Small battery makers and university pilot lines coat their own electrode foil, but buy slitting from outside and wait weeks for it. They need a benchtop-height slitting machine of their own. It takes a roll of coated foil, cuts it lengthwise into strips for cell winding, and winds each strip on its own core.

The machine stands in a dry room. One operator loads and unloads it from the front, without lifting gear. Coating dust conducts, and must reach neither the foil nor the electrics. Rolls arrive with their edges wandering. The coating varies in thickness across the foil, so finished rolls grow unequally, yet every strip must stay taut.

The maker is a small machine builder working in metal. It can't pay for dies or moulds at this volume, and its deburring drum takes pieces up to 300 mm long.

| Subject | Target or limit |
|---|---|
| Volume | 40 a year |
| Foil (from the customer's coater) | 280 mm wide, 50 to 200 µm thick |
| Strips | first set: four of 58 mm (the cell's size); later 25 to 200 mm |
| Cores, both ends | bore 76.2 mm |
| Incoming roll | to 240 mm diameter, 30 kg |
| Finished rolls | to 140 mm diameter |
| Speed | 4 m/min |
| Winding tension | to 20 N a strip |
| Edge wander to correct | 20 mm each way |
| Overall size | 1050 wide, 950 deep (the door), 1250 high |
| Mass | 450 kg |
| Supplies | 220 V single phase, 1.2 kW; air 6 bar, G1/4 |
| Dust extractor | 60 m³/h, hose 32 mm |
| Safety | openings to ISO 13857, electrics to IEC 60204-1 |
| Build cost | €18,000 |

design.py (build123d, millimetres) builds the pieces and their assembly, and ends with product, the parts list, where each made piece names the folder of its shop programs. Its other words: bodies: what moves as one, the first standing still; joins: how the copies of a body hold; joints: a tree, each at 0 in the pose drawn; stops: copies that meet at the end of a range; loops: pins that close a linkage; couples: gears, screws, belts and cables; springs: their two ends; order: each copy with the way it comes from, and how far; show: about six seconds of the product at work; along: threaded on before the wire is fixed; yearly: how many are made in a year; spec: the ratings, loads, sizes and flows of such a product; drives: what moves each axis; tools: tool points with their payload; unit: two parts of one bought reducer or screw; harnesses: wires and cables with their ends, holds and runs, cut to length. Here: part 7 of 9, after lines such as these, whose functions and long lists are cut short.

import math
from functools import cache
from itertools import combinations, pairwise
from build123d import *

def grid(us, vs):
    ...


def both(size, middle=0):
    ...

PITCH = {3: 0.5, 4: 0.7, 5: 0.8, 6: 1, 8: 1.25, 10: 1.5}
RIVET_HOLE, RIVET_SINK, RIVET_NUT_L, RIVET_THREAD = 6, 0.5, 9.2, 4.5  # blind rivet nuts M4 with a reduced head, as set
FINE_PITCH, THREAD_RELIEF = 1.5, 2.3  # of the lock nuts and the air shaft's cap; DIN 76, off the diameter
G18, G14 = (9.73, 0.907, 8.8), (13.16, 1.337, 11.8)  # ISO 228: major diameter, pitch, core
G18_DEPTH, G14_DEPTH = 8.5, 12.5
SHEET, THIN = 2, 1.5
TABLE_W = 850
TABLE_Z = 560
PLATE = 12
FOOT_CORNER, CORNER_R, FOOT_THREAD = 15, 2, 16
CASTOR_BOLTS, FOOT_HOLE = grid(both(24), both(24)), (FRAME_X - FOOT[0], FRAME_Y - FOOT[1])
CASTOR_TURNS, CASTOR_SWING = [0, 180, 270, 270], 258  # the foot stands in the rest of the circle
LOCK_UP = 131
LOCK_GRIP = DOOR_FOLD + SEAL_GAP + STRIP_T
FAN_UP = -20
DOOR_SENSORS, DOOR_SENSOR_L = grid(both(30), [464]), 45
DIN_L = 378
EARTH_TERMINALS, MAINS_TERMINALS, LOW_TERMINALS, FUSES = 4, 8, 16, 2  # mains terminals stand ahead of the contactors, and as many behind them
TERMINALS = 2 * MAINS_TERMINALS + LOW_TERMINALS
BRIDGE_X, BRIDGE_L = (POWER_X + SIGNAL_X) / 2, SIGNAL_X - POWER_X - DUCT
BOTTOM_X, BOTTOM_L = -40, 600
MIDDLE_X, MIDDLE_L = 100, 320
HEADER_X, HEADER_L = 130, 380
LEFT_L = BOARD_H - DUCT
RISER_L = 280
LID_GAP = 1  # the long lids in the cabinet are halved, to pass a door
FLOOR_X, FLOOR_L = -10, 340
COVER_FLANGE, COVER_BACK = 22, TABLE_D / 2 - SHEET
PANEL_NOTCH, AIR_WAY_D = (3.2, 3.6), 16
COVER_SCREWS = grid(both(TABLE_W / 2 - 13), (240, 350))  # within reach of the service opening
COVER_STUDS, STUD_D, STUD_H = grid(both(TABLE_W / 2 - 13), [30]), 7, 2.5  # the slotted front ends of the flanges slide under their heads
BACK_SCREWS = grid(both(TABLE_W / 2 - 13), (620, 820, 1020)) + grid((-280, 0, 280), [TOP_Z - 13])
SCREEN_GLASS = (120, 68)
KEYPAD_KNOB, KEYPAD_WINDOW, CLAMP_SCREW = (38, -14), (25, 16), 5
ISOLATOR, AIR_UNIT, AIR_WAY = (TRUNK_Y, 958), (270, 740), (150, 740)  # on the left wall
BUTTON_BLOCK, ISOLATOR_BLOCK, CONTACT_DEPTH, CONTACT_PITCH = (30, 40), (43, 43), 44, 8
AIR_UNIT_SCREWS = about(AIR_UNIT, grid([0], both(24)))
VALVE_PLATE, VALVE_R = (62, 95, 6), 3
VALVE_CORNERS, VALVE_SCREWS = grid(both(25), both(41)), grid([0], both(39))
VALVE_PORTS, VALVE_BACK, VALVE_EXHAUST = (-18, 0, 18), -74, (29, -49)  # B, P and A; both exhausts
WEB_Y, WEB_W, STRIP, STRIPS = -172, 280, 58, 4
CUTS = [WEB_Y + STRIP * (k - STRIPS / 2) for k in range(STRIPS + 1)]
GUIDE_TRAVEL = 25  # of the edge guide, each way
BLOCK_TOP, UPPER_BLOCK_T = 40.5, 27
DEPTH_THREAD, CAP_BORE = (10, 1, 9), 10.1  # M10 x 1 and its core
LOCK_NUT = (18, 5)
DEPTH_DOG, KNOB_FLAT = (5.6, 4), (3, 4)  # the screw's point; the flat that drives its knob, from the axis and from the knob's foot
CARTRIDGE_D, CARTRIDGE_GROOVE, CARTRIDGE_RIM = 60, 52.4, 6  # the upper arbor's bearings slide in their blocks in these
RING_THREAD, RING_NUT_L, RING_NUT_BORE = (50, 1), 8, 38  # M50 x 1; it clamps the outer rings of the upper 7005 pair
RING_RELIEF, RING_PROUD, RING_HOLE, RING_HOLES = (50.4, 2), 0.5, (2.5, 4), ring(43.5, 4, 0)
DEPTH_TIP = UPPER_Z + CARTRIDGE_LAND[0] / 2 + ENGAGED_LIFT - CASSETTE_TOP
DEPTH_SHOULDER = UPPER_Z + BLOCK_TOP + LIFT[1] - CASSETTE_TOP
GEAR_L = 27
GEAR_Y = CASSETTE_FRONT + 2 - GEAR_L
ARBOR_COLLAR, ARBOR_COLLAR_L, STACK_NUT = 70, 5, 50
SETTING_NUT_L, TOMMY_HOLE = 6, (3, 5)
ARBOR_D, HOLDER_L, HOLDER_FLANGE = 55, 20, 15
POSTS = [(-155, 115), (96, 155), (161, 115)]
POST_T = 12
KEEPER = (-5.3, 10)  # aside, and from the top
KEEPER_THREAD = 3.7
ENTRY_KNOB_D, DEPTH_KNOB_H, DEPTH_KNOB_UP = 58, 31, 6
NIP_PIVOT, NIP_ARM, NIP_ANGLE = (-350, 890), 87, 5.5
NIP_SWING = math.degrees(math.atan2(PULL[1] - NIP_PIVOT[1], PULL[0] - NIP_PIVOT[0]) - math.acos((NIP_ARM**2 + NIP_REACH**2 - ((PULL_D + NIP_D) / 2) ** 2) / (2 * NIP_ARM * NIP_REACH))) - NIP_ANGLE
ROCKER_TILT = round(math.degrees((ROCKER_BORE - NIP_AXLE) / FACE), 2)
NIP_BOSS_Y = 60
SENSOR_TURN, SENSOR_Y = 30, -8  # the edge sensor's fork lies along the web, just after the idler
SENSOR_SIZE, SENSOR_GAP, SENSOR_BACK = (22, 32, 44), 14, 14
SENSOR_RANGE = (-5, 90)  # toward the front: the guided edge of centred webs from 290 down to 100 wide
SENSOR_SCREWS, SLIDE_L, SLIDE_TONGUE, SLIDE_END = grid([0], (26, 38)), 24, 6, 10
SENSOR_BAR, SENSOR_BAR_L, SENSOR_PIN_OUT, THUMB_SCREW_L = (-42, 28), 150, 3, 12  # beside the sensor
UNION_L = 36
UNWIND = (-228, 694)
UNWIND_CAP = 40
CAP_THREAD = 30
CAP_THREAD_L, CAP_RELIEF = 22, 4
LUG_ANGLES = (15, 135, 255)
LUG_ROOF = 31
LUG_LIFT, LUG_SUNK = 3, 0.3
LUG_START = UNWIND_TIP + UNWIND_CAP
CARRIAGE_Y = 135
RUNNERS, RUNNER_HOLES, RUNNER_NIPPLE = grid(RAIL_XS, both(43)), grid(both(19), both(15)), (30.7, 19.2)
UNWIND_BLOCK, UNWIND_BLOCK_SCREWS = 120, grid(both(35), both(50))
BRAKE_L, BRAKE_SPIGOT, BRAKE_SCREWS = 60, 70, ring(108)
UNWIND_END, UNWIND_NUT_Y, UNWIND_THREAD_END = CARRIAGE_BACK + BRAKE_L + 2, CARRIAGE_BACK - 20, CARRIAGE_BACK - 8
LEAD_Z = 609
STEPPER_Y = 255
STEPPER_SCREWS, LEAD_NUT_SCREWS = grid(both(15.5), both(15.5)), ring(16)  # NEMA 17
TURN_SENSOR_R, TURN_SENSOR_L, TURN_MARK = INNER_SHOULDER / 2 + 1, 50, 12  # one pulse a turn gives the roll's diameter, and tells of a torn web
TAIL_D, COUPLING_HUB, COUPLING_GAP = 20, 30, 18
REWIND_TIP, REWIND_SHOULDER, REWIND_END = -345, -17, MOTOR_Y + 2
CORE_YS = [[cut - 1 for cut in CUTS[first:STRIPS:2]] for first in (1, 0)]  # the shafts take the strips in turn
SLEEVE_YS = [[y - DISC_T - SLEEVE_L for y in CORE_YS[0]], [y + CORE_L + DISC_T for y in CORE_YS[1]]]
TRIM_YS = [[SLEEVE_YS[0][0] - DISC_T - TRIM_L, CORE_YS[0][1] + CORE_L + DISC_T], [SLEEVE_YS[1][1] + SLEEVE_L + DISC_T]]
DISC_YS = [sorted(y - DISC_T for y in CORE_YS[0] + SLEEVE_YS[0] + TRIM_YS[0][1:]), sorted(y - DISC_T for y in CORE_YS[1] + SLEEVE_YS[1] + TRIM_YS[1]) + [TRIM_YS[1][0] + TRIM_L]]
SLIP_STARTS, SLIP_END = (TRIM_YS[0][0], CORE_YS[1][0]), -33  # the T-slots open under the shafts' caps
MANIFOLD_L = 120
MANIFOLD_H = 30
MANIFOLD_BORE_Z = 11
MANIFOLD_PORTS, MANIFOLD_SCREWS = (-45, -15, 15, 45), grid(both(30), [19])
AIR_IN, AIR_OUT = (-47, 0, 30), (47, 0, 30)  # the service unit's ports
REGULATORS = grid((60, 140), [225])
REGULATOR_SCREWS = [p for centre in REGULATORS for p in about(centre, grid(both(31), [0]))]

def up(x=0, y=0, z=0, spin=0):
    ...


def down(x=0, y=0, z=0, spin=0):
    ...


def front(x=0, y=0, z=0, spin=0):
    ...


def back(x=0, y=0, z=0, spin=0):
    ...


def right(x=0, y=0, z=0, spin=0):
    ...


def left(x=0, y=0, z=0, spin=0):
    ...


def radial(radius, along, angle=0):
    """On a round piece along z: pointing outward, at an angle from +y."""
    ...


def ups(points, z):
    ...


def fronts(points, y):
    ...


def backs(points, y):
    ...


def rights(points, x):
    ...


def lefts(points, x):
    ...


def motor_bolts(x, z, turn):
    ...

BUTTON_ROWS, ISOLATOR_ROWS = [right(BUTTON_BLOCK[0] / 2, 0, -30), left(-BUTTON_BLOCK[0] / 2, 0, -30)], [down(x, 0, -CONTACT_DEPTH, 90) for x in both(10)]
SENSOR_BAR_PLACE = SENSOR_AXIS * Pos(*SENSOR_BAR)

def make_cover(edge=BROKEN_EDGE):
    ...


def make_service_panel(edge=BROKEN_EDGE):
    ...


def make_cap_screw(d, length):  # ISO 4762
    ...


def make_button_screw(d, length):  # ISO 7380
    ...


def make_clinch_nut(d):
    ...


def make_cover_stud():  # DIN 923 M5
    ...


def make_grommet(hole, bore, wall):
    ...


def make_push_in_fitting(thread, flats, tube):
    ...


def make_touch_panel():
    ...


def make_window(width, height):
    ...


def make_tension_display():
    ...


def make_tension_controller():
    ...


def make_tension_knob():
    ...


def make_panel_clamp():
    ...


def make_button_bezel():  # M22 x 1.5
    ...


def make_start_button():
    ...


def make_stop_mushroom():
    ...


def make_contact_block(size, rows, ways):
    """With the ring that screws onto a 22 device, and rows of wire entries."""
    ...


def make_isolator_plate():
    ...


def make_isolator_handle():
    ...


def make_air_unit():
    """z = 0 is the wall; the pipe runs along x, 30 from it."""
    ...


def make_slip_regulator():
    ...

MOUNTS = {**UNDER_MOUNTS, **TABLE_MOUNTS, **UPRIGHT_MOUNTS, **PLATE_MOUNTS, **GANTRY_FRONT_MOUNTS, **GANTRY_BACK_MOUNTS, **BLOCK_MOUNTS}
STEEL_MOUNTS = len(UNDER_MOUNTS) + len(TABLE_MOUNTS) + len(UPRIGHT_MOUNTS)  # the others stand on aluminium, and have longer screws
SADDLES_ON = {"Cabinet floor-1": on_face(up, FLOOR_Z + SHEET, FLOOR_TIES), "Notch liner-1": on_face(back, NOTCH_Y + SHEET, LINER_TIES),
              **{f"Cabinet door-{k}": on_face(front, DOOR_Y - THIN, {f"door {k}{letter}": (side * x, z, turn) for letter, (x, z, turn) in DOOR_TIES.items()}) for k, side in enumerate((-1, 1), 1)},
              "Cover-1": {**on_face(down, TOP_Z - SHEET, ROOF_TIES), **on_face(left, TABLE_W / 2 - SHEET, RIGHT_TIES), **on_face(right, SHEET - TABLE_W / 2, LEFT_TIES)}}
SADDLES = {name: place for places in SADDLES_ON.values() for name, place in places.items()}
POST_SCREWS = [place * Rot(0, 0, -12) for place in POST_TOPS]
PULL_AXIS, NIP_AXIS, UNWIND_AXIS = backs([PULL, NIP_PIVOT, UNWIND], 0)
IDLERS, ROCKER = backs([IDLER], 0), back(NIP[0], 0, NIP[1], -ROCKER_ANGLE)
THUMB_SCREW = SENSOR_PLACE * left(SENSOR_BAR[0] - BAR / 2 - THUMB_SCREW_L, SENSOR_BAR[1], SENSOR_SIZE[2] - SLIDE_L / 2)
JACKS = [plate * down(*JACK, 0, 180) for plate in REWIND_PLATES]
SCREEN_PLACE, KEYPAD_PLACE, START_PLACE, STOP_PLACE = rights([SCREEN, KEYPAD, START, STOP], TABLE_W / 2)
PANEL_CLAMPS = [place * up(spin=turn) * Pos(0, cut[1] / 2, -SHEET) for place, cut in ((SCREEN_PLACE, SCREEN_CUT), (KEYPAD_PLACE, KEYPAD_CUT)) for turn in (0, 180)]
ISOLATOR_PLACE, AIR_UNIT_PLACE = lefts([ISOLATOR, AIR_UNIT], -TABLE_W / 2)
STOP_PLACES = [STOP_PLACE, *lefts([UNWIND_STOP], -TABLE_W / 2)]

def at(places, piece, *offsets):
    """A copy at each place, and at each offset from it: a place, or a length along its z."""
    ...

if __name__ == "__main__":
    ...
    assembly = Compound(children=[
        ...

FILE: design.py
        AIR_UNIT_PLACE * right(*AIR_OUT) * make_push_in_fitting(G14, 17, 8),  # Main fitting-1
        *at(ups(REGULATORS, TABLE_Z), make_slip_regulator()),  # Slip regulator
        *at(ups(REGULATOR_SCREWS, TABLE_Z + 3), make_cap_screw(4, 10)),  # Regulator screw
        up(z=TABLE_Z) * make_cover(),  # Cover-1
        *at(ups(COVER_SCREWS, TABLE_Z + SHEET), make_button_screw(5, 10)),  # Cover screw
        *at(ups(COVER_STUDS, TABLE_Z), make_cover_stud()),  # Cover stud
        *at(fronts(BACK_SCREWS, COVER_BACK - SHEET) + rights(AIR_UNIT_SCREWS, SHEET - TABLE_W / 2), make_clinch_nut(5)),  # Clinch nut
        front(0, COVER_BACK + SHEET, TABLE_Z) * make_service_panel(),  # Service panel-1
        *at(backs(BACK_SCREWS, COVER_BACK + SHEET), make_button_screw(5, 8)),  # Service panel screw
        AIR_UNIT_PLACE * make_air_unit(),  # Air service unit-1
        *at(lefts(AIR_UNIT_SCREWS, -TABLE_W / 2 - 4), make_cap_screw(5, 10)),  # Air unit screw
        left(-TABLE_W / 2, *AIR_WAY) * make_grommet(AIR_WAY_D, 10, SHEET),  # Air grommet-1
        ISOLATOR_PLACE * make_isolator_plate(),  # Isolator plate-1
        ISOLATOR_PLACE * make_isolator_handle(),  # Isolator handle-1
        *at([ISOLATOR_PLACE], make_contact_block(ISOLATOR_BLOCK, ISOLATOR_ROWS, 2), -SHEET),  # Isolator switch
        SCREEN_PLACE * make_touch_panel(),  # Touch panel-1
        SCREEN_PLACE * make_window(*SCREEN_GLASS),  # Touch screen-1
        KEYPAD_PLACE * make_tension_controller(),  # Tension controller-1
        KEYPAD_PLACE * Pos(*KEYPAD_WINDOW) * make_tension_display(),  # Tension display-1
        KEYPAD_PLACE * Pos(*KEYPAD_KNOB, 6) * make_tension_knob(),  # Tension knob-1
        *at(PANEL_CLAMPS, make_panel_clamp()),  # Panel clamp
        *at(PANEL_CLAMPS, make_cap_screw(4, 20), down(0, CLAMP_SCREW, -20)),  # Panel clamp screw
        START_PLACE * make_button_bezel(),  # Start bezel-1
        START_PLACE * make_start_button(),  # Start button-1
        *at(STOP_PLACES, make_button_bezel()),  # Emergency stop bezel
        *at(STOP_PLACES, make_stop_mushroom()),  # Emergency stop button
        *at([START_PLACE], make_contact_block(BUTTON_BLOCK, BUTTON_ROWS, 2), -SHEET),  # Start contacts
        *at(STOP_PLACES, make_contact_block(BUTTON_BLOCK, BUTTON_ROWS, 4), -SHEET),  # Emergency stop contacts
    ])


# The product

UP, DOWN, FRONT, BACK, LEFT, RIGHT = (0, 0, 1), (0, 0, -1), (0, -1, 0), (0, 1, 0), (-1, 0, 0), (1, 0, 0)
BLUE, NICKEL, SATIN, BLACK = "#0c30ac paint", "stainless steel", "aluminium", "#141414 paint"
S235, DC01, DX51D, C45, ALLOY, INOX = "mild steel S235", "steel DC01", "galvanised steel DX51D", "steel C45", "aluminium 6061-T6", "stainless steel 304"
SHAFTING, CRMO = "hardened shaft steel", "alloy steel 42CrMo4"
AGED_INOX = "stainless steel 17-4PH"  # the bar is bought aged, H1025
BLACK_ANODISED = "#141414 anodised"
SLIP_SHAFTS = ["Upper slip shaft-1", "Lower slip shaft-1"]
ARBOR_NAMES = ["Lower arbor-1", "Upper arbor-1"]
GUIDE_NAMES = ["entry", "first exit", "second exit"]
REWIND_NAMES = ["upper rewind", "lower rewind"]
ENDS = ["front", "rear"]
UNLOCKED = {f"{end} depth lock": 180 for end in ENDS}
THROWN_OFF = {**UNLOCKED, "throw-off": 180}
POST_NAMES = ["Short post-1", "Short post-2", "Tall post-1", "Tall post-2", "Short post-3", "Short post-4"]
KNOB_NAMES = ["Entry knob-1", "Entry knob-2", "Exit knob-1", "Exit knob-2", "Exit knob-3", "Exit knob-4"]
LEG_NAMES = ["Front leg-1", "Front leg-2", "Rear leg-1", "Rear leg-2"]
LOW_RAILS = ["Mirrored side low rail-1", "Side low rail-1"]
FOOT_PLATES = ["Foot plate-1", "Mirrored foot plate-1", "Mirrored foot plate-2", "Foot plate-2"]
DUCT_LENGTHS = {"Bottom": BOTTOM_L, "Middle": MIDDLE_L, "Left": LEFT_L, "Header": HEADER_L, "Riser": RISER_L, "Bridge": BRIDGE_L, "Floor": FLOOR_L}
LID_LENGTHS = {**DUCT_LENGTHS, "Bottom": BOTTOM_L / 2 - LID_GAP, "Header": HEADER_L / 2 - LID_GAP}
SLIP_SIDES = ["Upper", "Lower"]
FRICTION_STRIPS = [(f"{side.lower()} strip {n}", side, k, n) for k, side in enumerate(SLIP_SIDES) for n in (1, 2, 3)]
STOP_NAMES = ["emergency stop", "unwind emergency stop"]


def copies(names, *numbers):
    """copies("Nut, Screw", 1, 2): both copies of both; a number may be a range, and is 1 if left out."""
    flat = [k for number in numbers or [1] for k in (number if isinstance(number, range) else [number])]
    return [f"{name}-{k}" for name in names.split(", ") for k in flat]


def lot(size, which=1):
    """The numbers of the first, second, ... lot of that size."""
    return range(size * (which - 1) + 1, size * which + 1)


def made(names, material, finish, **more):
    return {name: {"folder": name.lower().replace(" ", "_"), "material": material, "finish": finish, **more} for name in names.split(", ")}


def standard(names, size, **more):
    return {name: {"bought": size, **more} for name in names.split(", ")}


def unit(what, *parts):
    """Parts are (name, material, finish, grams, threads ...)."""
    return {name: {"bought": what, "material": material, "finish": finish, "grams": grams, **({"threads": threads} if threads else {})} for names, material, finish, grams, *threads in parts for name in names.split(", ")}


def thread(male, d, pitch, place, length):
    return {"male": male, "d": d, "pitch": pitch, "from": point(place), "to": point(place, -length)}


def point(place, along=0):
    return [round(v, 4) for v in (place * Pos(0, 0, along)).position]


def way(place):
    return [round(v, 6) for v in Plane(place).z_dir]


def joint(name, kind, on, place, span=None, along=0, **more):
    """The body that it moves has its name."""
    return {"name": name, "type": kind, "on": on, "moves": name, "at": point(place, along), "axis": way(place), **({"range": list(span)} if span else {}), **more}


def mate(copy, standard_face, place):
    return [copy, standard_face, point(place), way(place)]


def swivel(fork, foot):
    u, v, _ = (fork.inverse() * Pos(*foot)).position
    return both(CASTOR_SWING / 2, round(math.degrees(math.atan2(-v, -u))))


def pairs(how, firsts, seconds):
    """Each of firsts with its share of seconds."""
    return [[a, seconds[k * len(seconds) // len(firsts)], how] for k, a in enumerate(firsts)]


def put(names, source=None, travel=40):
    return {"put": [names] if isinstance(names, str) else names, **({"from": list(source), "travel": travel} if source else {})}


def led(names, *path):
    return {**put(names), "path": [list(move) for move in path]}


def built(name, steps, source=None, travel=40):
    return [{"group": name, "steps": steps}, put("@" + name, source, travel)]


def bearing(name, *numbers):
    return copies(f"{name} bearing inner, {name} bearing outer", *numbers)


def rewind_stack(k):
    """Discs, cores and sleeves of one shaft, from the back to the front."""
    stack = []
    for name, ys in (("Separator disc", DISC_YS), ("Strip core", CORE_YS), ("Spacer sleeve", SLEEVE_YS), ("Trim core", TRIM_YS)):
        stack += [(y, f"{name}-{n}") for n, y in enumerate(ys[k - 1], 1 + (k - 1) * len(ys[0]))]
    return [name for _, name in sorted(stack, reverse=True)]


def knife_stack(k):
    rings = ("Relief ring, Lower knife, Support ring", "Knife holder, Knife pin, Knife spring, Upper knife, Knife spacer")[k - 1]
    return [name for n in lot(len(CUTS)) for name in copies(rings, n)]


def arbor_steps(k):
    if k == 1:
        ends, shut_front, shut_rear = copies("Lower block", 1, 2), [put("Bearing retainer-1", FRONT, 60), put(copies("Retainer screw", lot(4)), FRONT)], [put(copies("Overlap stop", 1, 2), UP)]
    else:
        ends = copies("Front cartridge, Rear cartridge")
        shut_front, shut_rear = [put("Ring nut-1", FRONT, 60), put("Upper block-1", FRONT, 80)], [put("Cartridge circlip-1", BACK, 60), put("Upper block-2", BACK, 80)]
    return [
        put(ARBOR_NAMES[k - 1]), put(f"Stack key-{k}", UP), *[put("Setting nut-1", FRONT, 80)] * (k == 2),
        *[put(name, BACK, 420) for name in knife_stack(k)], put(f"Stack tab washer-{k}", BACK, 120), put(f"Stack nut-{k}", BACK, 120),
        put(ends[0], FRONT, 80), put(bearing("Fixed", 2 * k), FRONT, 80), put(bearing("Fixed", 2 * k - 1), FRONT, 80), led(f"Hub key-{k}", (0, 0, 5), (0, -60, 0)), *shut_front,
        put(f"Knife gear-{k}", FRONT, 60), put(f"Gear tab washer-{k}", FRONT), put(f"Gear nut-{k}", FRONT),
        put(ends[1], BACK, 100), put(bearing("Floating", k), BACK, 100), put(f"Shaft circlip-{k}", BACK, 80), *shut_rear,
    ]


def guide_steps(k):
    a, b = lot(2, k)
    steps = [put(f"Guide roller-{k}"), put(bearing("Guide", a), FRONT), put(bearing("Guide", b), BACK), put(f"Guide axle-{k}", FRONT, 380)]
    for n, end in ((a, FRONT), (b, BACK)):
        steps += [put(f"Guide circlip-{n}", end), put(f"Guide cap-{n}", end), put(f"Roller slider-{n}", end), put(f"Axle set screw-{n}", UP), put(POST_NAMES[n - 1], end),
                  *built(f"post screw {n}", [put(f"Post screw-{n}"), put(KNOB_NAMES[n - 1], UP), put(f"Post knob pin-{n}", way(POST_SCREWS[n - 1] * right()), 20)], UP, 50), put(f"Keeper screw-{n}", end)]
    return [*built(f"{GUIDE_NAMES[k - 1]} roller with posts", steps, UP, 240), put(copies("Post foot screw", lot(4, k)), DOWN)]


def union_steps(n):
    return [put(copies("Union rotor, Union body", n), BACK), put(f"Union screw-{n}", BACK), put(f"Union elbow-{n}", BACK)]


def rewind_steps(k):
    side = SLIP_SIDES[k - 1]
    steps = [put(SLIP_SHAFTS[k - 1]), put(copies(f"{side} bladder", lot(3)), FRONT, 310), put(copies(f"{side} friction strip", lot(3)), FRONT, 310), put(f"{side} shaft cap-1", FRONT),
             put(bearing("Rewind", 2 * k - 1), BACK, 180), put(f"Rewind spacer-{k}", BACK, 180), put(f"Rewind housing-{k}", BACK, 180), put(bearing("Rewind", 2 * k), BACK, 100),
             put(f"Winder tab washer-{k}", BACK, 80), put(f"Winder nut-{k}", BACK, 80), put(f"Hub key-{k + 4}", UP)]
    motor = [put(f"Rewind motor plate-{k}"), put(copies("Rewind gearmotor, Rewind gearmotor shaft", k), BACK, 60), put(copies("Motor screw", lot(4, k + 2)), FRONT), put(f"Motor pulley-{k}", FRONT), put(f"Motor pulley set screw-{k}", RIGHT, 12),
             put(f"Jack post-{k}", BACK), put(f"Jack post screw-{k}", FRONT), *built(f"jack screw {k}", [put(f"Jack screw-{k}"), put(f"Jack nut-{k}", way(JACKS[k - 1] * front()))], way(JACKS[k - 1] * back())),
             {"put": [f"Timing belt-{k}"], "in_place": "wound"}]  # the endless belt is looped over the motor's pulley, and slides onto the shaft's with the drive
    return [
        *built(f"slip shaft {k}", steps, FRONT, 170), put(copies("Flange screw", lot(4, k)), BACK), put(f"Shaft pulley-{k}", BACK, 60), put(f"Shaft pulley set screw-{k}", RIGHT, 20),
        *built(f"rewind drive {k}", motor, BACK, 80), put(copies("Motor plate screw", lot(4, k + 1)), BACK), *union_steps(k + 1),
    ]


def loading_steps(k):
    """With the shaft vented, the friction strips lie slack in their slots."""
    return [put(f"Shaft collar-{k}", FRONT, 340), put(f"Collar set screw-{k}", UP, 20), *[put(name, FRONT, 340) for name in rewind_stack(k)]]


def door_steps(k):
    door = [put(f"Cabinet door-{k}"), put(copies("Frame leaf, Door leaf", lot(2, k)), BACK), put(f"Earth stud-{k + 2}", FRONT), put([f"Earth nut-{k + 2}", *saddles(SADDLES_ON[f"Cabinet door-{k}"])], FRONT),
            put(copies("Lock body, Lock plug", k), BACK), put(f"Lock body nut-{k}", FRONT)]
    inside = [led(name, (0, -15, 0), (0, 0, FAN_UP - LOCK_UP), (0, 80, 0)) for name in copies("Lock cam, Cam screw", k)]
    return [*built(f"door {k}", door, BACK), put(copies("Hinge screw", lot(4, k)), BACK), *inside]


def line_drive_steps(k, plate, screws, *coupling):
    motor = [put(plate), put(copies("Line gearmotor, Line gearmotor shaft", k), BACK, 60), put(copies("Motor screw", lot(4, k)), FRONT), *coupling]
    return [*built(f"line drive {k}", motor, BACK, 80), put(copies("Motor plate screw", screws), BACK)]


def mount_steps(names, source):
    return [put([TIE_NAMES[name] for name in names], source, 20), put([MOUNT_SCREWS[name] for name in names], source, 20)]


def saddles(names):
    return [TIE_NAMES[name] for name in names]


POWER_NAMES = (copies("End stop, Circuit breaker, Mains filter") + copies("Earth terminal", lot(EARTH_TERMINALS)) + copies("Terminal", lot(MAINS_TERMINALS)) + copies("Contactor", 1, 2) + copies("Terminal", lot(MAINS_TERMINALS, 2))
               + ["End stop-2", *copies("Fuse terminal", lot(FUSES)), "End stop-3", "Power supply-1", "End stop-4"])
CONTROL_NAMES = ["End stop-5", "Safety relay-1", *copies("Terminal", lot(LOW_TERMINALS, 2)), *copies("Analogue module, PLC, Edge controller"), "End stop-6"]
RAIL_NAMES = POWER_NAMES + CONTROL_NAMES
TIE_NAMES = {name: f"{piece}-{k}" for piece, places in (("Tie mount", MOUNTS), ("Cable saddle", SADDLES)) for k, name in enumerate(places, 1)}
MOUNT_SCREWS = dict(zip(MOUNTS, copies("Mount screw", lot(STEEL_MOUNTS)) + copies("Long mount screw", lot(len(MOUNTS) - STEEL_MOUNTS))))

CLAMPS = dict(copies(names, k) for names, count in (("Terminal, Terminal clamps", TERMINALS), ("Fuse terminal, Fuse clamps", FUSES)) for k in lot(count))

PIECES = {
    **made("Long top rail, Side top rail, Cross top rail, Front leg, Rear leg, Side low rail, Mirrored side low rail, Cross low rail, Rear low rail, Table pad, Door strip, Sill strip, Jamb strip, Panel boss", S235, BLUE),
    **made("Foot plate", S235, BLUE, threads=[thread(False, FOOT_THREAD, 2, down(*FOOT_HOLE), PLATE)]),
    **made("Mirrored foot plate", S235, BLUE, threads=[thread(False, FOOT_THREAD, 2, down(-FOOT_HOLE[0], FOOT_HOLE[1]), PLATE)]),
    **made("Pedestal base, Pedestal front, Pedestal side, Pedestal top", S235, BLUE),
    **made("Left panel, Right panel, Partition, Cabinet floor, Cabinet door, Cover, Service panel", DC01, BLUE),
    **made("Notch liner", DC01, "#0a0f26 paint"),
    **made("Mounting plate", ALLOY, SATIN),  # left bare, so that it earths what is screwed to it
    **made("Mullion, Stepper bracket, Limit bracket", DX51D, "zinc steel"),
    **made("Table, Upright, Brace, Deck, Knife housing, Housing cap, Lower block, Bearing retainer, Tie bar, Bracket bar, Jack post, Bearing cup, Rewind housing, Carriage", C45, NICKEL),
    **made("Guide axle", SHAFTING, NICKEL),
    **made("Earth bar", "brass C360", "brass"),
    **made("Pull shaft, Idler axle, Idler foot, Idler arm, Sensor bar, Nip spacer, Nip arm, Nip axle, Nip lever, Nip boss, Cylinder post, Standoff, Short standoff, Eccentric, Drive hub, Overlap stop, Shaft collar, Guide stop", C45, NICKEL),
    **made("Unwind spacer, Rewind spacer, Nip rocker, Rear cartridge", C45, "blackened steel"),
    **made("Front cartridge", C45, "blackened steel", threads=[thread(False, *RING_THREAD, up(z=RING_NUT_L - GEAR_Y - GEAR_L), RING_NUT_L - RING_RELIEF[1])]),
    **made("Ring nut", C45, "blackened steel", threads=[thread(True, *RING_THREAD, down(), RING_NUT_L)]),
    **made("Upper block", C45, NICKEL, threads=[thread(False, 10, 1, up(z=BLOCK_TOP), BLOCK_TOP - CARTRIDGE_D / 2)]),
    **made("Depth screw", "stainless steel 420", NICKEL, threads=[thread(True, 10, 1, up(z=DEPTH_SHOULDER - 2), DEPTH_SHOULDER - 2 - DEPTH_TIP - DEPTH_DOG[1]), thread(True, 10, 1, up(z=DEPTH_KNOB_UP), 8)]),
    **made("Depth lock nut", "stainless steel 303", NICKEL, threads=[thread(False, *DEPTH_THREAD[:2], down(), LOCK_NUT[1])]),
    **made("Post screw", AGED_INOX, NICKEL, threads=[thread(True, 6, 1, up(z=-20), 18.5)]),
    **made("Keeper screw", AGED_INOX, NICKEL, threads=[thread(True, 3, PITCH[3], down(z=-POST_T), KEEPER_THREAD)]),
    **made("Short post", ALLOY, SATIN, threads=[thread(False, 3, PITCH[3], back(KEEPER[0], POST_T / 2, POSTS[0][1] - KEEPER[1]), KEEPER_THREAD)]),
    **made("Tall post", ALLOY, SATIN, threads=[thread(False, 3, PITCH[3], back(KEEPER[0], POST_T / 2, POSTS[1][1] - KEEPER[1]), KEEPER_THREAD)]),
    **made("Roller slider", ALLOY, SATIN, threads=[thread(False, 6, 1, up(z=-9), 10)]),
    **made("Unwind block", ALLOY, SATIN, threads=[thread(False, 8, 1, right(UNWIND_BLOCK / 2), 29)]),
    **made("Air shaft", C45, "chrome", threads=[thread(True, CAP_THREAD, FINE_PITCH, up(z=LUG_START - 3), CAP_THREAD_L - 3), thread(False, *G14[:2], up(z=UNWIND_END), G14_DEPTH)]),
    **made("Air shaft cap", C45, "chrome", threads=[thread(False, CAP_THREAD, FINE_PITCH, up(z=UNWIND_CAP), CAP_THREAD_L)]),
    **{name: piece for side, start in zip(SLIP_SIDES, SLIP_STARTS) for name, piece in {
        **made(f"{side} slip shaft", C45, "chrome", threads=[thread(True, CAP_THREAD, FINE_PITCH, up(z=start - 3), CAP_THREAD_L - 3), thread(False, *G14[:2], up(z=REWIND_END), G14_DEPTH)]),
        **made(f"{side} shaft cap", C45, "chrome", threads=[thread(False, CAP_THREAD, FINE_PITCH, up(z=start - REWIND_TIP), CAP_THREAD_L)]),
        **unit(f"flat air shaft bladder 13 x 3, {SLIP_END - start:g} long, with sealed ends and nipple", (f"{side} bladder", "rubber", "black rubber", 10))}.items()},
    **made("Manifold", ALLOY, SATIN, threads=[thread(False, *G14[:2], left(-MANIFOLD_L / 2, 0, MANIFOLD_BORE_Z), G14_DEPTH), *[thread(False, *G18[:2], up(x, 0, MANIFOLD_H), G18_DEPTH) for x in MANIFOLD_PORTS]]),
    **made("Lower arbor", CRMO, "steel"),
    **made("Upper arbor", CRMO, "steel", threads=[thread(True, STACK_NUT, FINE_PITCH, up(z=CUTS[0] - HOLDER_L + 1), SETTING_NUT_L + 1)]),
    **made("Nip shaft", CRMO, NICKEL),
    **made("Setting nut", C45, "blackened steel", threads=[thread(False, STACK_NUT, FINE_PITCH, down(), SETTING_NUT_L)]),
    **made("Knife gear", "case-hardening steel 16MnCr5", "steel"),
    **made("Upper knife, Lower knife", "tungsten carbide", "steel"),
    **made("Knife holder, Relief ring, Knife spacer, Support ring", "tool steel O1", "steel"),
    **made("Block spring, Lug spring", "spring steel", "steel"),
    **made("Knife hood, Infeed guard, Outfeed guard, Felt retainer, Dust tray, Dust pipe, Pipe flange", INOX, NICKEL),
    **made("Gear cover, Wiper bar, Sensor slide, Guide roller, Pull hub, Pull tube, Outboard bracket, Lug, Pull motor plate, Knife motor plate, Rewind motor plate, Gantry post, Gantry beam, Tie arm", ALLOY, SATIN),
    **made("Idler roller, Nip roller, Valve plate, End disc, Guide cap, Idler cap, Nip cap, Nip guard", ALLOY, BLACK_ANODISED),
    **made("Separator disc", "aluminium 5052-H32", BLACK_ANODISED),
    **made("Strip core, Trim core, Spacer sleeve", "acetal (POM)", "black plastic"),
    **made("Upper friction strip, Lower friction strip", "UHMW-PE", "black plastic"),
    **made("Nip bar", DC01, BLACK),
    **made("Hood window", "PC", "#1c1c1e plastic"),
    **made("Cross disc", "bronze CuAl10", "bronze"),
    **made("Pull rubber", "rubber PU", "#77777a plastic"),
    **standard("Stepper screw", "ISO4762 M3x8"),
    **standard("Lead nut screw", "ISO4762 M3x10"),
    **standard("Eccentric screw", "ISO4762 M4x8"),
    **standard("Drive screw, Regulator screw", "ISO4762 M4x10"),
    **standard("Edge sensor screw", "ISO4762 M4x12"),
    **standard("Hood switch screw, Rail screw, Panel clamp screw", "ISO4762 M4x20"),
    **standard("Nip guard screw", "ISO4762 M4x40"),
    **standard("Earth screw, Disc stop screw, Union screw, Air unit screw", "ISO4762 M5x10", finish=NICKEL),
    **standard("Bracket foot screw", "ISO4762 M5x12"),
    **standard("Bracket screw, Nip boss screw, Jack post screw", "ISO4762 M5x16", finish=NICKEL),
    **standard("Cup screw, Runner screw", "ISO4762 M5x20"),
    **standard("Bar screw", "ISO4762 M5x25"),
    **standard("Jack screw", "ISO4017 M5x35"),
    **standard("Manifold screw", "ISO4762 M5x40"),
    **standard("Table screw", "ISO4762 M6x12", finish=NICKEL),
    **standard("Cap screw, Flange screw, Motor plate screw", "ISO4762 M6x20", finish=NICKEL),
    **standard("Tie screw, Beam screw", "ISO4762 M6x35"),
    **standard("Guide stop screw, Idler screw", "ISO4762 M6x45"),
    **standard("Brake screw", "ISO4762 M6x70"),
    **standard("Deck screw", "ISO4762 M8x16", finish=NICKEL),
    **standard("Pedestal screw", "ISO4762 M8x25"),
    **standard("Idler arm screw", "ISO4762 M8x45"),
    **standard("Retainer screw", "ISO10642 M4x10", finish=NICKEL),
    **standard("Valve screw, Hinge screw", "ISO10642 M4x12", finish=NICKEL),
    **standard("Valve plate screw", "ISO10642 M4x12", finish="blackened steel"),
    **standard("Guard screw", "ISO10642 M4x16"),
    **standard("Post foot screw", "ISO10642 M5x25"),
    **standard("Upright screw, Standoff screw, Gear cover screw", "ISO10642 M6x25", finish=NICKEL),
    **standard("Housing screw", "ISO10642 M8x25"),
    **standard("Unwind block screw, Gantry screw", "ISO10642 M8x30"),
    **standard("Button screw, Outfeed guard screw, Duct screw, Mount screw", "ISO7380 M4x8"),
    **standard("Mullion screw", "ISO7380 M3x6"),
    **standard("Pipe screw, Gantry duct screw, Header duct screw, Long mount screw", "ISO7380 M4x12"),
    **standard("Wiper screw", "ISO7380 M4x16", finish=NICKEL),
    **standard("Cam screw, Service panel screw", "ISO7380 M5x8", finish=NICKEL),
    **standard("Hood screw, Cover screw", "ISO7380 M5x10", finish=NICKEL),
    **standard("Mounting plate screw", "ISO7380 M6x12"),
    **standard("Motor screw", "ISO7380 M8x20"),
    **standard("Castor bolt", "ISO4762 M6x10"),
    **standard("Axle set screw", "ISO4026 M4x5"),
    **standard("End disc set screw", "ISO4026 M4x6"),
    **standard("Motor pulley set screw", "ISO4026 M5x6"),
    **standard("Shaft pulley set screw", "ISO4026 M5x8"),
    **standard("Coupling set screw", "ISO4026 M5x16"),
    **standard("Hub set screw", "ISO4026 M6x10"),
    **standard("Collar set screw", "ISO4026 M6x12"),
    **standard("Block set screw, Tram set screw", "ISO4026 M8x16", finish="blackened steel"),
    **standard("Lifting hole plug", "ISO4026 M10x10"),
    **standard("Proximity switch nut", "ISO4035 M8x1"),
    **standard("Door sensor nut", "ISO4035 M12x1"),
    **standard("Hood stud nut", "ISO4032 M4", finish=NICKEL),
    **standard("Earth nut, Jack nut", "ISO4032 M5"),
    **unit("weld stud M4 x 20, ISO 13918 PT, stainless steel", ("Hood stud", INOX, NICKEL, 2, thread(True, 4, PITCH[4], up(z=20), 18.5))),
    **unit("knurled thumb screw M5 x 12, with collar, head 20 x 11.5", ("Thumb screw", "steel", "blackened steel", 16, thread(True, 5, PITCH[5], up(), THUMB_SCREW_L))),
    **unit("earthing weld stud M5 x 12, flange 14", ("Earth stud", S235, "copper", 3.5, thread(True, 5, 0.8, up(z=12), 12 - THIN))),
    **standard("Foot nut", "ISO4035 M16"),
    **standard("Clinch nut", "CLINCH M5"),
    **standard("Guard nut", "CLINCH M4"),
    **standard("Rivet nut", "blind rivet nut M4, reduced head, sheet 0.5-3, steel", material="zinc steel", finish="zinc steel", grams=1.1, set=True, threads=[thread(False, 4, PITCH[4], down(z=-RIVET_NUT_L), RIVET_THREAD)]),
    **unit("slotted spring pin ISO 8752 3 x 14", ("Stop pin, Post knob pin, Knife pin", "spring steel", "steel", 0.5)),
    **unit("slotted spring pin ISO 8752 5 x 30", ("Nip pin", "spring steel", "blackened steel", 2.9)),
    **standard("Dowel", "ISO2338 6x20"),
    **unit("hardened dowel pin ISO 8734 6 x 20", ("Eccentric pin", "bearing steel 100Cr6", "steel", 4.4)),
    **standard("Rocker pin", "ISO2338 6x28"),
    **standard("Eccentric lever", "ISO2338 6x40"),
    **standard("Fork pin clip", "DIN6799 6"),
    **standard("Guide bearing inner", "BEARING 6002"),
    **standard("Guide bearing outer", "BEARING 6002", finish="blackened steel"),
    **unit("ball bearing 6904-2Z, 20 x 37 x 9", ("Idler bearing inner", "bearing steel 100Cr6", "steel", 13), ("Idler bearing outer", "bearing steel 100Cr6", "blackened steel", 24)),
    **unit("ball bearing 6706-2Z, 30 x 37 x 4", ("Idler root bearing inner", "bearing steel 100Cr6", "steel", 3), ("Idler root bearing outer", "bearing steel 100Cr6", "steel", 5)),
    **standard("Nip bearing inner, Nip bearing outer", "BEARING 6805"),
    **standard("Floating bearing inner, Floating bearing outer, Pull bearing inner, Pull bearing outer", "BEARING 6005"),
    **standard("Unwind bearing inner, Unwind bearing outer, Rewind bearing inner, Rewind bearing outer", "BEARING 6007"),
    **unit("angular contact ball bearing 7005, 25 x 47 x 12, P4, paired", ("Fixed bearing inner", "bearing steel 100Cr6", "steel", 26), ("Fixed bearing outer", "bearing steel 100Cr6", "steel", 52)),
    **unit("shaft lock nut KM5, M25 x 1.5", ("Gear nut", "steel", "blackened steel", 25, thread(False, 25, 1.5, down(), 7))),
    **unit("shaft lock nut KM7, M35 x 1.5", ("Winder nut", "steel", "blackened steel", 55, thread(False, 35, 1.5, down(), 8))),
    **unit("shaft lock nut KM10, M50 x 1.5", ("Stack nut", "steel", "blackened steel", 140, thread(False, 50, 1.5, down(), 11))),
    **unit("tab washer MB5, DIN 5406", ("Gear tab washer", "steel", "steel", 6)),
    **unit("tab washer MB10, DIN 5406", ("Stack tab washer", "steel", "steel", 16)),
    **unit("tab washer MB7, DIN 5406", ("Winder tab washer", "steel", "steel", 11)),
    **standard("Shaft circlip", "external circlip DIN 471 25 x 1.2", material="spring steel", finish="blackened steel", grams=1.8, flexible=True),
    **standard("Unwind circlip", "internal circlip DIN 472 62 x 2", material="spring steel", finish="blackened steel", grams=11, flexible=True),
    **standard("Cartridge circlip", "internal circlip DIN 472 47 x 1.75", material="spring steel", finish="blackened steel", grams=6, flexible=True),
    **standard("Idler circlip", "external circlip DIN 471 20 x 1.2", material="spring steel", finish="blackened steel", grams=1.3, flexible=True),
    **standard("Guide circlip", "external circlip DIN 471 15 x 1", material="spring steel", finish="blackened steel", grams=0.7, flexible=True),
    **unit("parallel key DIN 6885 A 6 x 6 x 25", ("Tail key", C45, "steel", 7)),
    **unit("parallel key DIN 6885 A 8 x 7 x 20", ("Hub key", C45, "steel", 8)),
    **unit("parallel key DIN 6885 A 6 x 6 x 250", ("Stack key", C45, "steel", 70)),
    **standard("Knife spring", "single-turn wave spring with gap, 67 x 78 x 0.6, 4 waves, free height 5, 44 N at 4", material="stainless spring steel 301", finish="steel", grams=6, flexible=True),
    **unit("hard wool felt pad 5 x 11 x 23", ("Wiper felt", "felt", "#e4e0d2 plastic", 0.6)),
    **unit("wool felt ring 75 x 90 x 5", ("Felt ring", "felt", "#e4e0d2 plastic", 4)),
    **unit("sintered flanged bush 20 x 26 x 20", ("Nip bush", "sintered bronze", "bronze", 35)),
    **unit("shoulder screw ISO 7379 8 x 16, M6", ("Shoulder screw", "steel", "blackened steel", 14, thread(True, 6, 1, up(), 11))),
    **unit("slotted shoulder screw DIN 923 M5 x 2.5", ("Cover stud", "steel", "zinc steel", 3.5, thread(True, 5, 0.8, up(), 7))),
    **unit("shoulder screw 4 x 12, M3", ("Lug screw", "stainless steel", NICKEL, 2.3, thread(True, 3, 0.5, up(), 6))),
    **unit("grooved clevis pin 8 x 16", ("Fork pin", "steel", "zinc steel", 10)),
    **unit("push-on cross knob 74, long hub, bore 8 with flat 7 and spring clip, chromed", ("Depth knob", "zinc", "chrome", 130)),
    **unit("cross knob 74, bore 8, chromed", ("Exit knob", "zinc", "chrome", 125)),
    **unit("cross knob 58, bore 8, chromed", ("Entry knob", "zinc", "chrome", 105)),
    # Two castors alone bear the machine. With the feet run up it is rolled and steered into place; over longer ways it goes on forks.
    **unit("swivel castor, top plate 60 x 60, 80 x 30 nylon, fork 3 thick, axle 10, 200 kg", ("Castor plate", "steel", "blackened steel", 90), ("Castor fork", "steel", "zinc steel", 410), ("Castor wheel", "PA6", "black plastic", 160)),
    **unit("levelling foot M16 x 90, steel base 50, 800 kg", ("Levelling foot", "steel", "chrome", 440, thread(True, 16, 2, up(z=135), 88)), ("Foot pad", "rubber NBR", "black rubber", 7)),
    **unit("butt hinge 50 x 52, one leaf to weld, one to screw", ("Frame leaf", S235, BLUE, 34), ("Door leaf", S235, BLUE, 21)),
    **unit("cam lock 19 x 22, ramped cam 28", ("Lock body", "zinc", "chrome", 25, thread(True, 19, 1, up(), LOCK_GRIP - 0.1)), ("Lock plug", "zinc", "chrome", 15, thread(False, 5, 0.8, down(z=-LOCK_GRIP - 1.9), 10.9)), ("Lock cam", "steel", "zinc steel", 9)),
    **unit("lock nut M19 x 1", ("Lock body nut", "brass", "zinc steel", 5, thread(False, 19, 1, down(), 4))),
    **unit("flat snap-in filter fan 116 x 116, 20 m3/h, 230 V 11 W", ("Filter fan", "ABS", "light grey plastic", 450)),
    **unit("flat snap-in outlet filter 116 x 116", ("Outlet filter", "ABS", "light grey plastic", 90)),
    **unit("IEC appliance inlet C14, 10 A, with fuse, snap-in, 2 mm panel", ("Mains inlet", "PA6", "black plastic", 18)),
    **unit("insulating boot for a fused C14 inlet", ("Inlet boot", "TPE", "black rubber", 7)),
    **unit("brushless motor drive 120 W, 230 V, 40 x 168 x 135", ("Motor drive", "ABS and aluminium", "dark grey plastic", 700)),
    **unit(f"top-hat rail EN 60715 35 x 7.5, {DIN_L} long", ("DIN rail", "steel", "zinc steel", 96)),
    **{f"{name} duct": {"bought": f"slotted wiring duct 40 x 40, {length:g} long", "material": "PVC", "finish": "grey plastic", "grams": round(0.19 * length)} for name, length in DUCT_LENGTHS.items()},
    **{f"{name} duct lid": {"bought": f"wiring duct lid 40, {length:g} long", "material": "PVC", "finish": "grey plastic", "grams": round(0.08 * length)} for name, length in LID_LENGTHS.items()},
    **unit("nylon P-clip 8, for M4", ("Line clip", "PA6", "black plastic", 1)),
    **unit("self-adhesive cable tie saddle 22 x 22, for ties to 4.8", ("Cable saddle", "PA6", "white plastic", 2)),
    **unit("cable tie mount 19 x 20, for M4 and ties to 4.8", ("Tie mount", "PA6", "black plastic", 1.5)),
    **unit("self-adhesive EPDM foam tape 15 x 10", ("Table seal", "EPDM foam", "black rubber", 23)),
    **unit("self-adhesive EPDM foam tape 15 x 10, 686 long", ("Rear table seal", "EPDM foam", "black rubber", 12)),
    **unit("self-adhesive EPDM foam tape 12 x 6", ("Door seal", "EPDM foam", "black rubber", 20)),
    **unit("self-adhesive EPDM foam tape 20 x 10, 307 long", ("Mullion seal", "EPDM foam", "black rubber", 8)),
    **unit("fail-safe inductive sensor M12, 45 long, 24 V, two outputs, M12 connector", ("Door sensor", "brass", NICKEL, 30, thread(True, 12, 1, down(), DOOR_SENSOR_L))),
    **unit("coded magnetic safety sensor 36 x 26 x 13, two contacts, 24 V, M8 connector", ("Hood switch", "PBT-GF30", "black plastic", 25)),
    **unit("coded actuating magnet 36 x 26 x 13", ("Hood magnet", "PBT-GF30", "black plastic", 20)),
    **unit("EMC mains filter 250 V 6 A, for a 35 rail", ("Mains filter", "PA6", "light grey plastic", 190)),
    **unit("circuit breaker 2-pole C6 400 V", ("Circuit breaker", "PA6", "light grey plastic", 220)),
    **unit("mini contactor, 3 poles 9 A and mirror contact, 45 wide, coil 24 V DC", ("Contactor", "PA6", "dark grey plastic", 290)),
    **unit("feed-through screw terminal 2.5 mm2, 5.2 wide", ("Terminal", "PA6", "grey plastic", 3), ("Terminal clamps", "brass", "brass", 5)),
    **unit("plug-in jumper for terminals 5.2 wide, four pins, every second way", ("Terminal jumper", "copper", "red plastic", 3)),
    **unit("earth screw terminal 2.5 mm2, 5.2 wide", ("Earth terminal", "PA6", "#8fb41e plastic", 12)),
    **unit("fused screw terminal for 5 x 20, T 3.15 A, 8.2 wide", ("Fuse terminal", "PA6", "black plastic", 9), ("Fuse clamps", "brass", "brass", 10)),
    **unit("end bracket for a 35 rail, 9.5 wide", ("End stop", "PA6", "grey plastic", 9)),
    **unit("switch-mode power supply 230 V to 24 V 5 A, metal case, 40 wide", ("Power supply", "aluminium", SATIN, 600)),
    **unit("PLC safety relay, configurable, 10 in (8 safe, start, feedback), 6 out (4 safe), 6 test pulses, 45 wide, 24 V", ("Safety relay", "PA6", "yellow plastic", 190)),
    **unit("PLC CPU, 14 in, 10 out, one analogue out, two RS-485 ports, 110 wide, 24 V", ("PLC", "PC-ABS", "dark grey plastic", 420)),
    **unit("PLC analogue module, 4 in, 2 out, 45 wide, 24 V", ("Analogue module", "PC-ABS", "dark grey plastic", 220)),
    **unit("web edge controller with stepper driver, rail mount, 24 V 2 A", ("Edge controller", "PC-ABS", "light grey plastic", 240)),
    **unit("slit snap-in cable grommet 40 with a foam collar, grips bundles of 23 to 26, for a 12 wall", ("Cable entry", "TPE", "black rubber", 14)),
    **unit("snap-in cable bush 50 with two tie tongues, for a 12 wall", ("Cable bush", "TPE", "black rubber", 10)),
    **unit("slit snap-in cable bush 14 x 6 for a 12 wall", ("Sensor bush", "TPE", "black rubber", 1)),
    **unit("rubber grommet 17 x 13 x 2", ("Liner grommet", "rubber", "black rubber", 1)),
    **unit("rubber grommet 16 x 10 x 2", ("Air grommet", "rubber", "black rubber", 1)),
    **unit("lever valve 5/2 with detent, panel mount, push-in 6", ("Valve gate", "brass", "brass", 10), ("Valve body", "zinc", BLACK, 320, *[thread(False, 4, 0.7, place, 6) for place in ups(VALVE_SCREWS, -VALVE_PLATE[2])],
           *[thread(False, *G18[:2], radial(*VALVE_EXHAUST, angle), 8) for angle in (0, 180)]),
           ("Valve lever", "PA6", "black plastic", 24, thread(False, 5, 0.8, up(z=33), 11)), ("Lever tip", "brass", "chrome", 4, thread(True, 5, 0.8, up(z=33), 8))),
    **unit("round air cylinder ISO 6432 20 x 25 with fork and throttles, 158 N in at 6 bar", ("Nip cylinder", "aluminium and stainless steel", SATIN, 170), ("Nip cylinder rod", "stainless steel", NICKEL, 85)),
    **unit("ultrasonic fork edge sensor, gap 14, 24 V, lead with M8 connector", ("Edge sensor", "aluminium", BLACK, 90, *[thread(False, 4, 0.7, place, 7.5) for place in backs(SENSOR_SCREWS, SENSOR_SIZE[1] / 2)])),
    **unit("inductive sensor M8 flush, 24 V, M8 connector", ("Proximity switch", "brass", NICKEL, 12, thread(True, 8, 1, down(), 30))),
    **unit("inductive sensor M8 flush, long body 50, 24 V, M8 connector", ("Turn sensor", "brass", NICKEL, 16, thread(True, 8, 1, down(), TURN_SENSOR_L))),
    **unit("flat air shaft bladder 17 x 4 with end plugs and nipple", ("Bladder", "rubber", "black rubber", 20)),
    **unit("magnetic powder brake 12 N m, hollow shaft 20, 24 V 20 W", ("Brake stator", "steel and aluminium", "dark grey paint", 3200, thread(False, 5, 0.8, up(0, 30, BRAKE_L), 10)), ("Brake rotor", "steel", "steel", 420)),
    **unit("profile rail 15, 220 long, with two flanged carriages, 11.4 kN", ("Guide rail", "steel", "steel", 320), ("Runner block", "steel", "steel", 170, *[thread(False, 5, 0.8, place, 8.9) for place in ups(RUNNER_HOLES, 24)], thread(False, 4, 0.7, back(0, *RUNNER_NIPPLE), 6)),
           ("Runner nipple", "brass", "brass", 1.5, thread(True, 4, 0.7, up(), 4))),
    **unit("lead screw stepper motor 17 x 48, Tr8 x 2, 100 long, 24 V", ("Guide motor", "steel and aluminium", BLACK, 350, *[thread(False, 3, 0.5, place, 5.5) for place in ups(STEPPER_SCREWS, 0)]), ("Lead screw", "stainless steel", NICKEL, 48), ("Lead nut", "brass", "brass", 12)),
    **unit("rotary air union G1/4 to G1/8 with torque arm", ("Union rotor", "stainless steel", NICKEL, 35, thread(True, *G14[:2], up(), 10)), ("Union body", "aluminium", SATIN, 55, thread(False, *G18[:2], up(z=UNION_L), 7.9))),
    **unit("push-in elbow G1/8, 6 mm tube, swivelling, 10 bar", ("Union elbow", "brass", NICKEL, 12, thread(True, *G18[:2], up(), 6))),
    **unit("timing pulley HTD 5M, 40 teeth, no flanges, 15 mm belt, bore 25, keyway", ("Shaft pulley", "aluminium", SATIN, 150, thread(False, 5, 0.8, radial(22, 24, 90), 9.5))),
    **unit("timing pulley HTD 5M, 24 teeth, 15 mm belt, bore 18, keyway", ("Motor pulley", "aluminium", SATIN, 55, thread(False, 5, 0.8, radial(16, 24, 90), 7))),
    **unit("timing belt round-tooth 5 mm, 15 wide, endless, 375 long, 75 teeth", ("Timing belt", "rubber", "black rubber", 19)),
    **unit("brushless gear motor 90 frame, 230 V 120 W, gearbox 200:1, 15 rpm, 30 N m", ("Line gearmotor", "aluminium and steel", "dark grey paint", 2850, *[thread(False, 8, 1.25, place, 16) for place in ups(motor_bolts(0, 0, 0), 0)]), ("Line gearmotor shaft", C45, "steel", 150)),
    **unit("brushless gear motor 90 frame, 230 V 120 W, gearbox 100:1, 30 rpm, 30 N m", ("Rewind gearmotor", "aluminium and steel", "dark grey paint", 2850, *[thread(False, 8, 1.25, place, 16) for place in ups(motor_bolts(0, 0, 0), 0)]), ("Rewind gearmotor shaft", C45, "steel", 150)),
    **unit("jaw coupling hub 24, bore 20, 60 N m", ("Driven hub", "aluminium", SATIN, 190, thread(False, 5, 0.8, radial(27.5, COUPLING_HUB / 2, 90), 17.5))),
    **unit("jaw coupling hub 24, bore 18, 60 N m", ("Motor hub", "aluminium", SATIN, 195, thread(False, 5, 0.8, radial(27.5, COUPLING_HUB / 2, 90), 18.5))),
    **unit("jaw coupling spider 24, 98 Shore A", ("Coupling spider", "rubber PU", "red plastic", 18)),
    **unit("push-in fitting G1/8, tube 6", ("Branch fitting", "brass", NICKEL, 10, thread(True, *G18[:2], up(), 6.5))),
    **unit("push-in check valve G1/8, tube 6, flow toward the tube", ("Check valve", "brass", NICKEL, 14, thread(True, *G18[:2], up(), 6.5))),
    **unit("banjo solenoid valve 3/2, normally closed, G1/8 to push-in 6, 24 V 2 W", ("Nip dump valve", "aluminium", BLACK, 70, thread(True, *G18[:2], up(), 6.5))),
    **unit("in-line pressure switch, stem and push-in 6, closes over 4 bar, 24 V", ("Pressure switch", "PA6", "black plastic", 12)),
    **unit("push-in fitting G1/4, tube 8", ("Main fitting", "brass", NICKEL, 17, thread(True, *G14[:2], up(), 6.5))),
    **unit("push-in elbow G1/4, 8 mm tube, swivelling, 10 bar", ("Main elbow", "brass", NICKEL, 21, thread(True, *G14[:2], up(), 7))),
    **unit("flat sintered silencer G1/8", ("Silencer", "sintered bronze", "bronze", 6, thread(True, *G18[:2], up(), 6))),
    **unit("blanking plug for a push-in port 6", ("Blanking plug", "acetal (POM)", "black plastic", 1.5)),
    **unit("proportional pressure regulator 0 to 5 bar, 24 V 3 W, push-in 6", ("Slip regulator", "aluminium", "light grey paint", 350)),
    **unit("air service unit G1/4: lockable dump valve, filter-regulator, gauge", ("Air service unit", "aluminium", "light grey paint", 480, *[thread(False, *G14[:2], place, 12.5) for place in (right(*AIR_OUT), left(*AIR_IN))])),
    **unit("isolator switch handle 48 x 48 for a 22 hole, lockable, with detent", ("Isolator plate", "PA6", "yellow plastic", 20, thread(True, 22, 1.5, up(), 16)), ("Isolator handle", "PA6", "red plastic", 14)),
    **unit("isolator switch body 16 A, 2-pole, with fixing ring", ("Isolator switch", "PA6", "dark grey plastic", 90, thread(False, 22, 1.5, up(), 16))),
    **unit("touch panel 4.3 inch, cut-out 132 x 80, 24 V 4 W", ("Touch panel", "PC-ABS", "#3a3a3c plastic", 230), ("Touch screen", "glass", "#101012 plastic", 20)),
    **unit("tension controller for a powder brake, 220 V, output 0 to 24 V 3 A", ("Tension controller", "ABS", "#d2d3d6 plastic", 520), ("Tension display", "PC", "#24405a plastic", 2), ("Tension knob", "ABS", "white plastic", 6)),
    **unit("panel mounting clamp clip", ("Panel clamp", "PA6", "black plastic", 3, thread(False, 4, 0.7, up(0, CLAMP_SCREW, -8), 8))),
    **unit("push button 22 mm, momentary, raised, 1 NO", ("Start bezel", "zinc", "chrome", 30, thread(True, 22, 1.5, up(), 16)), ("Start button", "PA6", "#1fa12e plastic", 6),
           ("Start contacts", "PA6", "dark grey plastic", 30, thread(False, 22, 1.5, up(), 16))),
    **unit("emergency stop button 22 mm, 38 mm head, twist release, 2 NC", ("Emergency stop bezel", "zinc", "chrome", 30, thread(True, 22, 1.5, up(), 16)), ("Emergency stop button", "PA6", "#e0342c plastic", 15),
           ("Emergency stop contacts", "PA6", "dark grey plastic", 40, thread(False, 22, 1.5, up(), 16))),
}

# Discs, sleeves and trim cores slip like the strip cores, and upper knives float on their springs; each is listed with its shaft
# What is set with a tool (feet, motor slots, setting nut, collars, the idler's tram) has no joint
BODIES = {
    "frame": ["Table-1"],
    "edge guide": copies("Carriage, Unwind block, Brake stator, Lead nut, Union body, Union elbow, Union screw, Turn sensor") + ["Proximity switch nut-5", TIE_NAMES["carriage"], MOUNT_SCREWS["carriage"]] + copies("Unwind bearing outer, Unwind circlip", 1, 2) + copies("Runner block, Runner nipple, Unwind block screw, Brake screw, Lead nut screw", lot(4)) + copies("Runner screw", lot(16))
    + copies("Idler arm, Idler foot, Idler axle, Idler circlip, Idler bearing inner, Idler root bearing inner") + copies("Idler arm screw", 1, 2) + copies("Idler screw, Tram set screw", lot(3)),
    "sensor setting": copies("Edge sensor, Sensor slide") + copies("Edge sensor screw", 1, 2),
    "sensor clamp": ["Thumb screw-1"],
    "guide screw": ["Lead screw-1"],
    "unwind": copies("Air shaft, Air shaft cap, Unwind spacer, Brake rotor, Union rotor") + ["Tail key-2"] + copies("Winder tab washer, Winder nut", 3) + copies("Unwind bearing inner", 1, 2) + copies("Bladder", lot(3)) + copies("Lug spring, Lug screw", lot(6)),
    **{f"lug {k}": [f"Lug-{k}"] for k in lot(3)},
    "idler": copies("Idler roller, Idler cap, Idler bearing outer, Idler root bearing outer"),
    "pull roller": copies("Pull shaft, Pull tube, Pull rubber, Tail key, Driven hub, Coupling spider, Motor hub, Line gearmotor shaft") + copies("Coupling set screw, Pull hub, Hub set screw, Pull bearing inner", 1, 2) + copies("Hub key", 3, 4) + ["Shaft circlip-3"],
    "nip": copies("Nip arm, Nip shaft, Nip spacer, Nip lever, Nip axle, Rocker pin") + copies("Nip pin", 1, 2),
    "nip rocker": ["Nip rocker-1"] + copies("Nip bearing inner", 1, 2),
    "nip roller": ["Nip roller-1"] + copies("Nip cap, Nip bearing outer", 1, 2),
    "nip cylinder": ["Nip cylinder-1"],
    "nip rod": copies("Nip cylinder rod, Fork pin, Fork pin clip"),
    "lower arbor": ["Lower arbor-1"] + knife_stack(1) + copies("Stack key, Stack tab washer, Stack nut, Knife gear, Hub key, Gear tab washer, Gear nut, Floating bearing inner, Shaft circlip") + copies("Fixed bearing inner", 1, 2)
    + copies("Cross disc, Drive hub") + ["Hub set screw-3", "Line gearmotor shaft-2"],
    "knife lift": copies("Upper block", 1, 2),
    "knife shift": copies("Front cartridge, Rear cartridge, Ring nut, Cartridge circlip") + copies("Fixed bearing outer", 3, 4) + ["Floating bearing outer-2"],
    "throw-off": copies("Eccentric, Eccentric pin, Eccentric lever"),
    "upper arbor": copies("Upper arbor, Setting nut") + knife_stack(2) + copies("Stack key, Stack tab washer, Stack nut, Knife gear, Hub key, Gear tab washer, Gear nut, Floating bearing inner, Shaft circlip", 2) + copies("Fixed bearing inner", 3, 4),
    **{f"{end} depth knob": copies("Depth screw, Depth knob", k) for k, end in enumerate(ENDS, 1)},
    **{name: [f"Depth lock nut-{k}"] for k, name in enumerate(UNLOCKED, 1)},

    **{f"{name} height": [f"Guide axle-{k}"] + copies("Roller slider, Axle set screw, Guide circlip, Guide bearing inner", lot(2, k)) for k, name in enumerate(GUIDE_NAMES, 1)},
    **{f"{name} roller": [f"Guide roller-{k}"] + copies("Guide bearing outer, Guide cap", lot(2, k)) for k, name in enumerate(GUIDE_NAMES, 1)},
    **{f"{name} {end} knob": copies("Post screw, Post knob pin", n) + [KNOB_NAMES[n - 1]] for n, (end, name) in enumerate(grid(ENDS, GUIDE_NAMES), 1)},
    **{name: [SLIP_SHAFTS[k - 1], f"Union rotor-{k + 1}", f"Hub key-{k + 4}"] + [ring for ring in rewind_stack(k) if "Strip" not in ring] + copies("Shaft collar, Collar set screw, Rewind spacer, Winder tab washer, Winder nut, Shaft pulley, Shaft pulley set screw", k) + copies("Rewind bearing inner", lot(2, k))
       + copies(f"{SLIP_SIDES[k - 1]} shaft cap") + copies(f"{SLIP_SIDES[k - 1]} bladder", lot(3)) + (copies("End disc, End disc set screw"), copies("Disc stop screw", lot(4)))[k - 1] for k, name in enumerate(REWIND_NAMES, 1)},
    **{name: [f"{side} friction strip-{n}"] for name, side, _, n in FRICTION_STRIPS},
    **{f"core {n}": [f"Strip core-{n}"] for n in lot(STRIPS)},
    **{f"{name} motor": copies("Rewind gearmotor shaft, Motor pulley, Motor pulley set screw", k) for k, name in enumerate(REWIND_NAMES, 1)},
    **{f"valve lever {k}": copies("Valve lever, Lever tip", k) for k in lot(4)},
    **{f"door {k}": copies("Cabinet door, Lock body, Lock body nut", k) + copies("Door leaf", lot(2, k)) + copies("Earth stud, Earth nut", k + 2) + saddles(SADDLES_ON[f"Cabinet door-{k}"]) + copies(own) for k, own in enumerate(("Filter fan", "Outlet filter"), 1)},
    **{f"lock {k}": copies("Lock plug, Lock cam, Cam screw", k) for k in lot(2)},
    **{f"castor {k}": [f"Castor fork-{k}"] for k in lot(4)},
    **{f"castor wheel {k}": [f"Castor wheel-{k}"] for k in lot(4)},
    "isolator": ["Isolator handle-1"],
    "tension knob": ["Tension knob-1"],
    "start": ["Start button-1"],
    **{name: [f"Emergency stop button-{k}"] for k, name in enumerate(STOP_NAMES, 1)},
}

JOINTS = [
    joint("edge guide", "slide", "frame", back(UNWIND[0], CARRIAGE_Y, TABLE_Z + 10), both(GUIDE_TRAVEL)),
    joint("guide screw", "hinge", "frame", back(UNWIND[0], STEPPER_Y, LEAD_Z)),
    joint("unwind", "hinge", "edge guide", UNWIND_AXIS, along=CARRIAGE_Y),
    *[joint(f"lug {k}", "slide", "unwind", UNWIND_AXIS * radial(LUG_ROOF, WEB_Y, angle), (0, LUG_LIFT), holds_by="load") for k, angle in enumerate(LUG_ANGLES, 1)],
    joint("idler", "hinge", "edge guide", IDLERS[0], along=WEB_Y),
    joint("sensor setting", "slide", "frame", SENSOR_BAR_PLACE, SENSOR_RANGE, SENSOR_SIZE[2] - SENSOR_Y - SLIDE_L / 2, after={"sensor clamp": 180}, holds_by=copies("Thumb screw, Sensor bar")),
    joint("sensor clamp", "screw", "sensor setting", THUMB_SCREW, (0, 360 * THUMB_SCREW_L / PITCH[5]), -THUMB_SCREW_L / 2, pitch=PITCH[5], comes_out=True),
    joint("pull roller", "hinge", "frame", PULL_AXIS, along=WEB_Y),
    joint("nip", "hinge", "frame", front(NIP_PIVOT[0], NIP_BOSS_Y / 2, NIP_PIVOT[1]), (0, round(NIP_SWING, 2))),
    {**joint("nip rocker", "ball", "nip", ROCKER, along=WEB_Y, holds_by="load"), "range": dict.fromkeys(("tilt", "lean", "turn"), list(both(ROCKER_TILT)))},
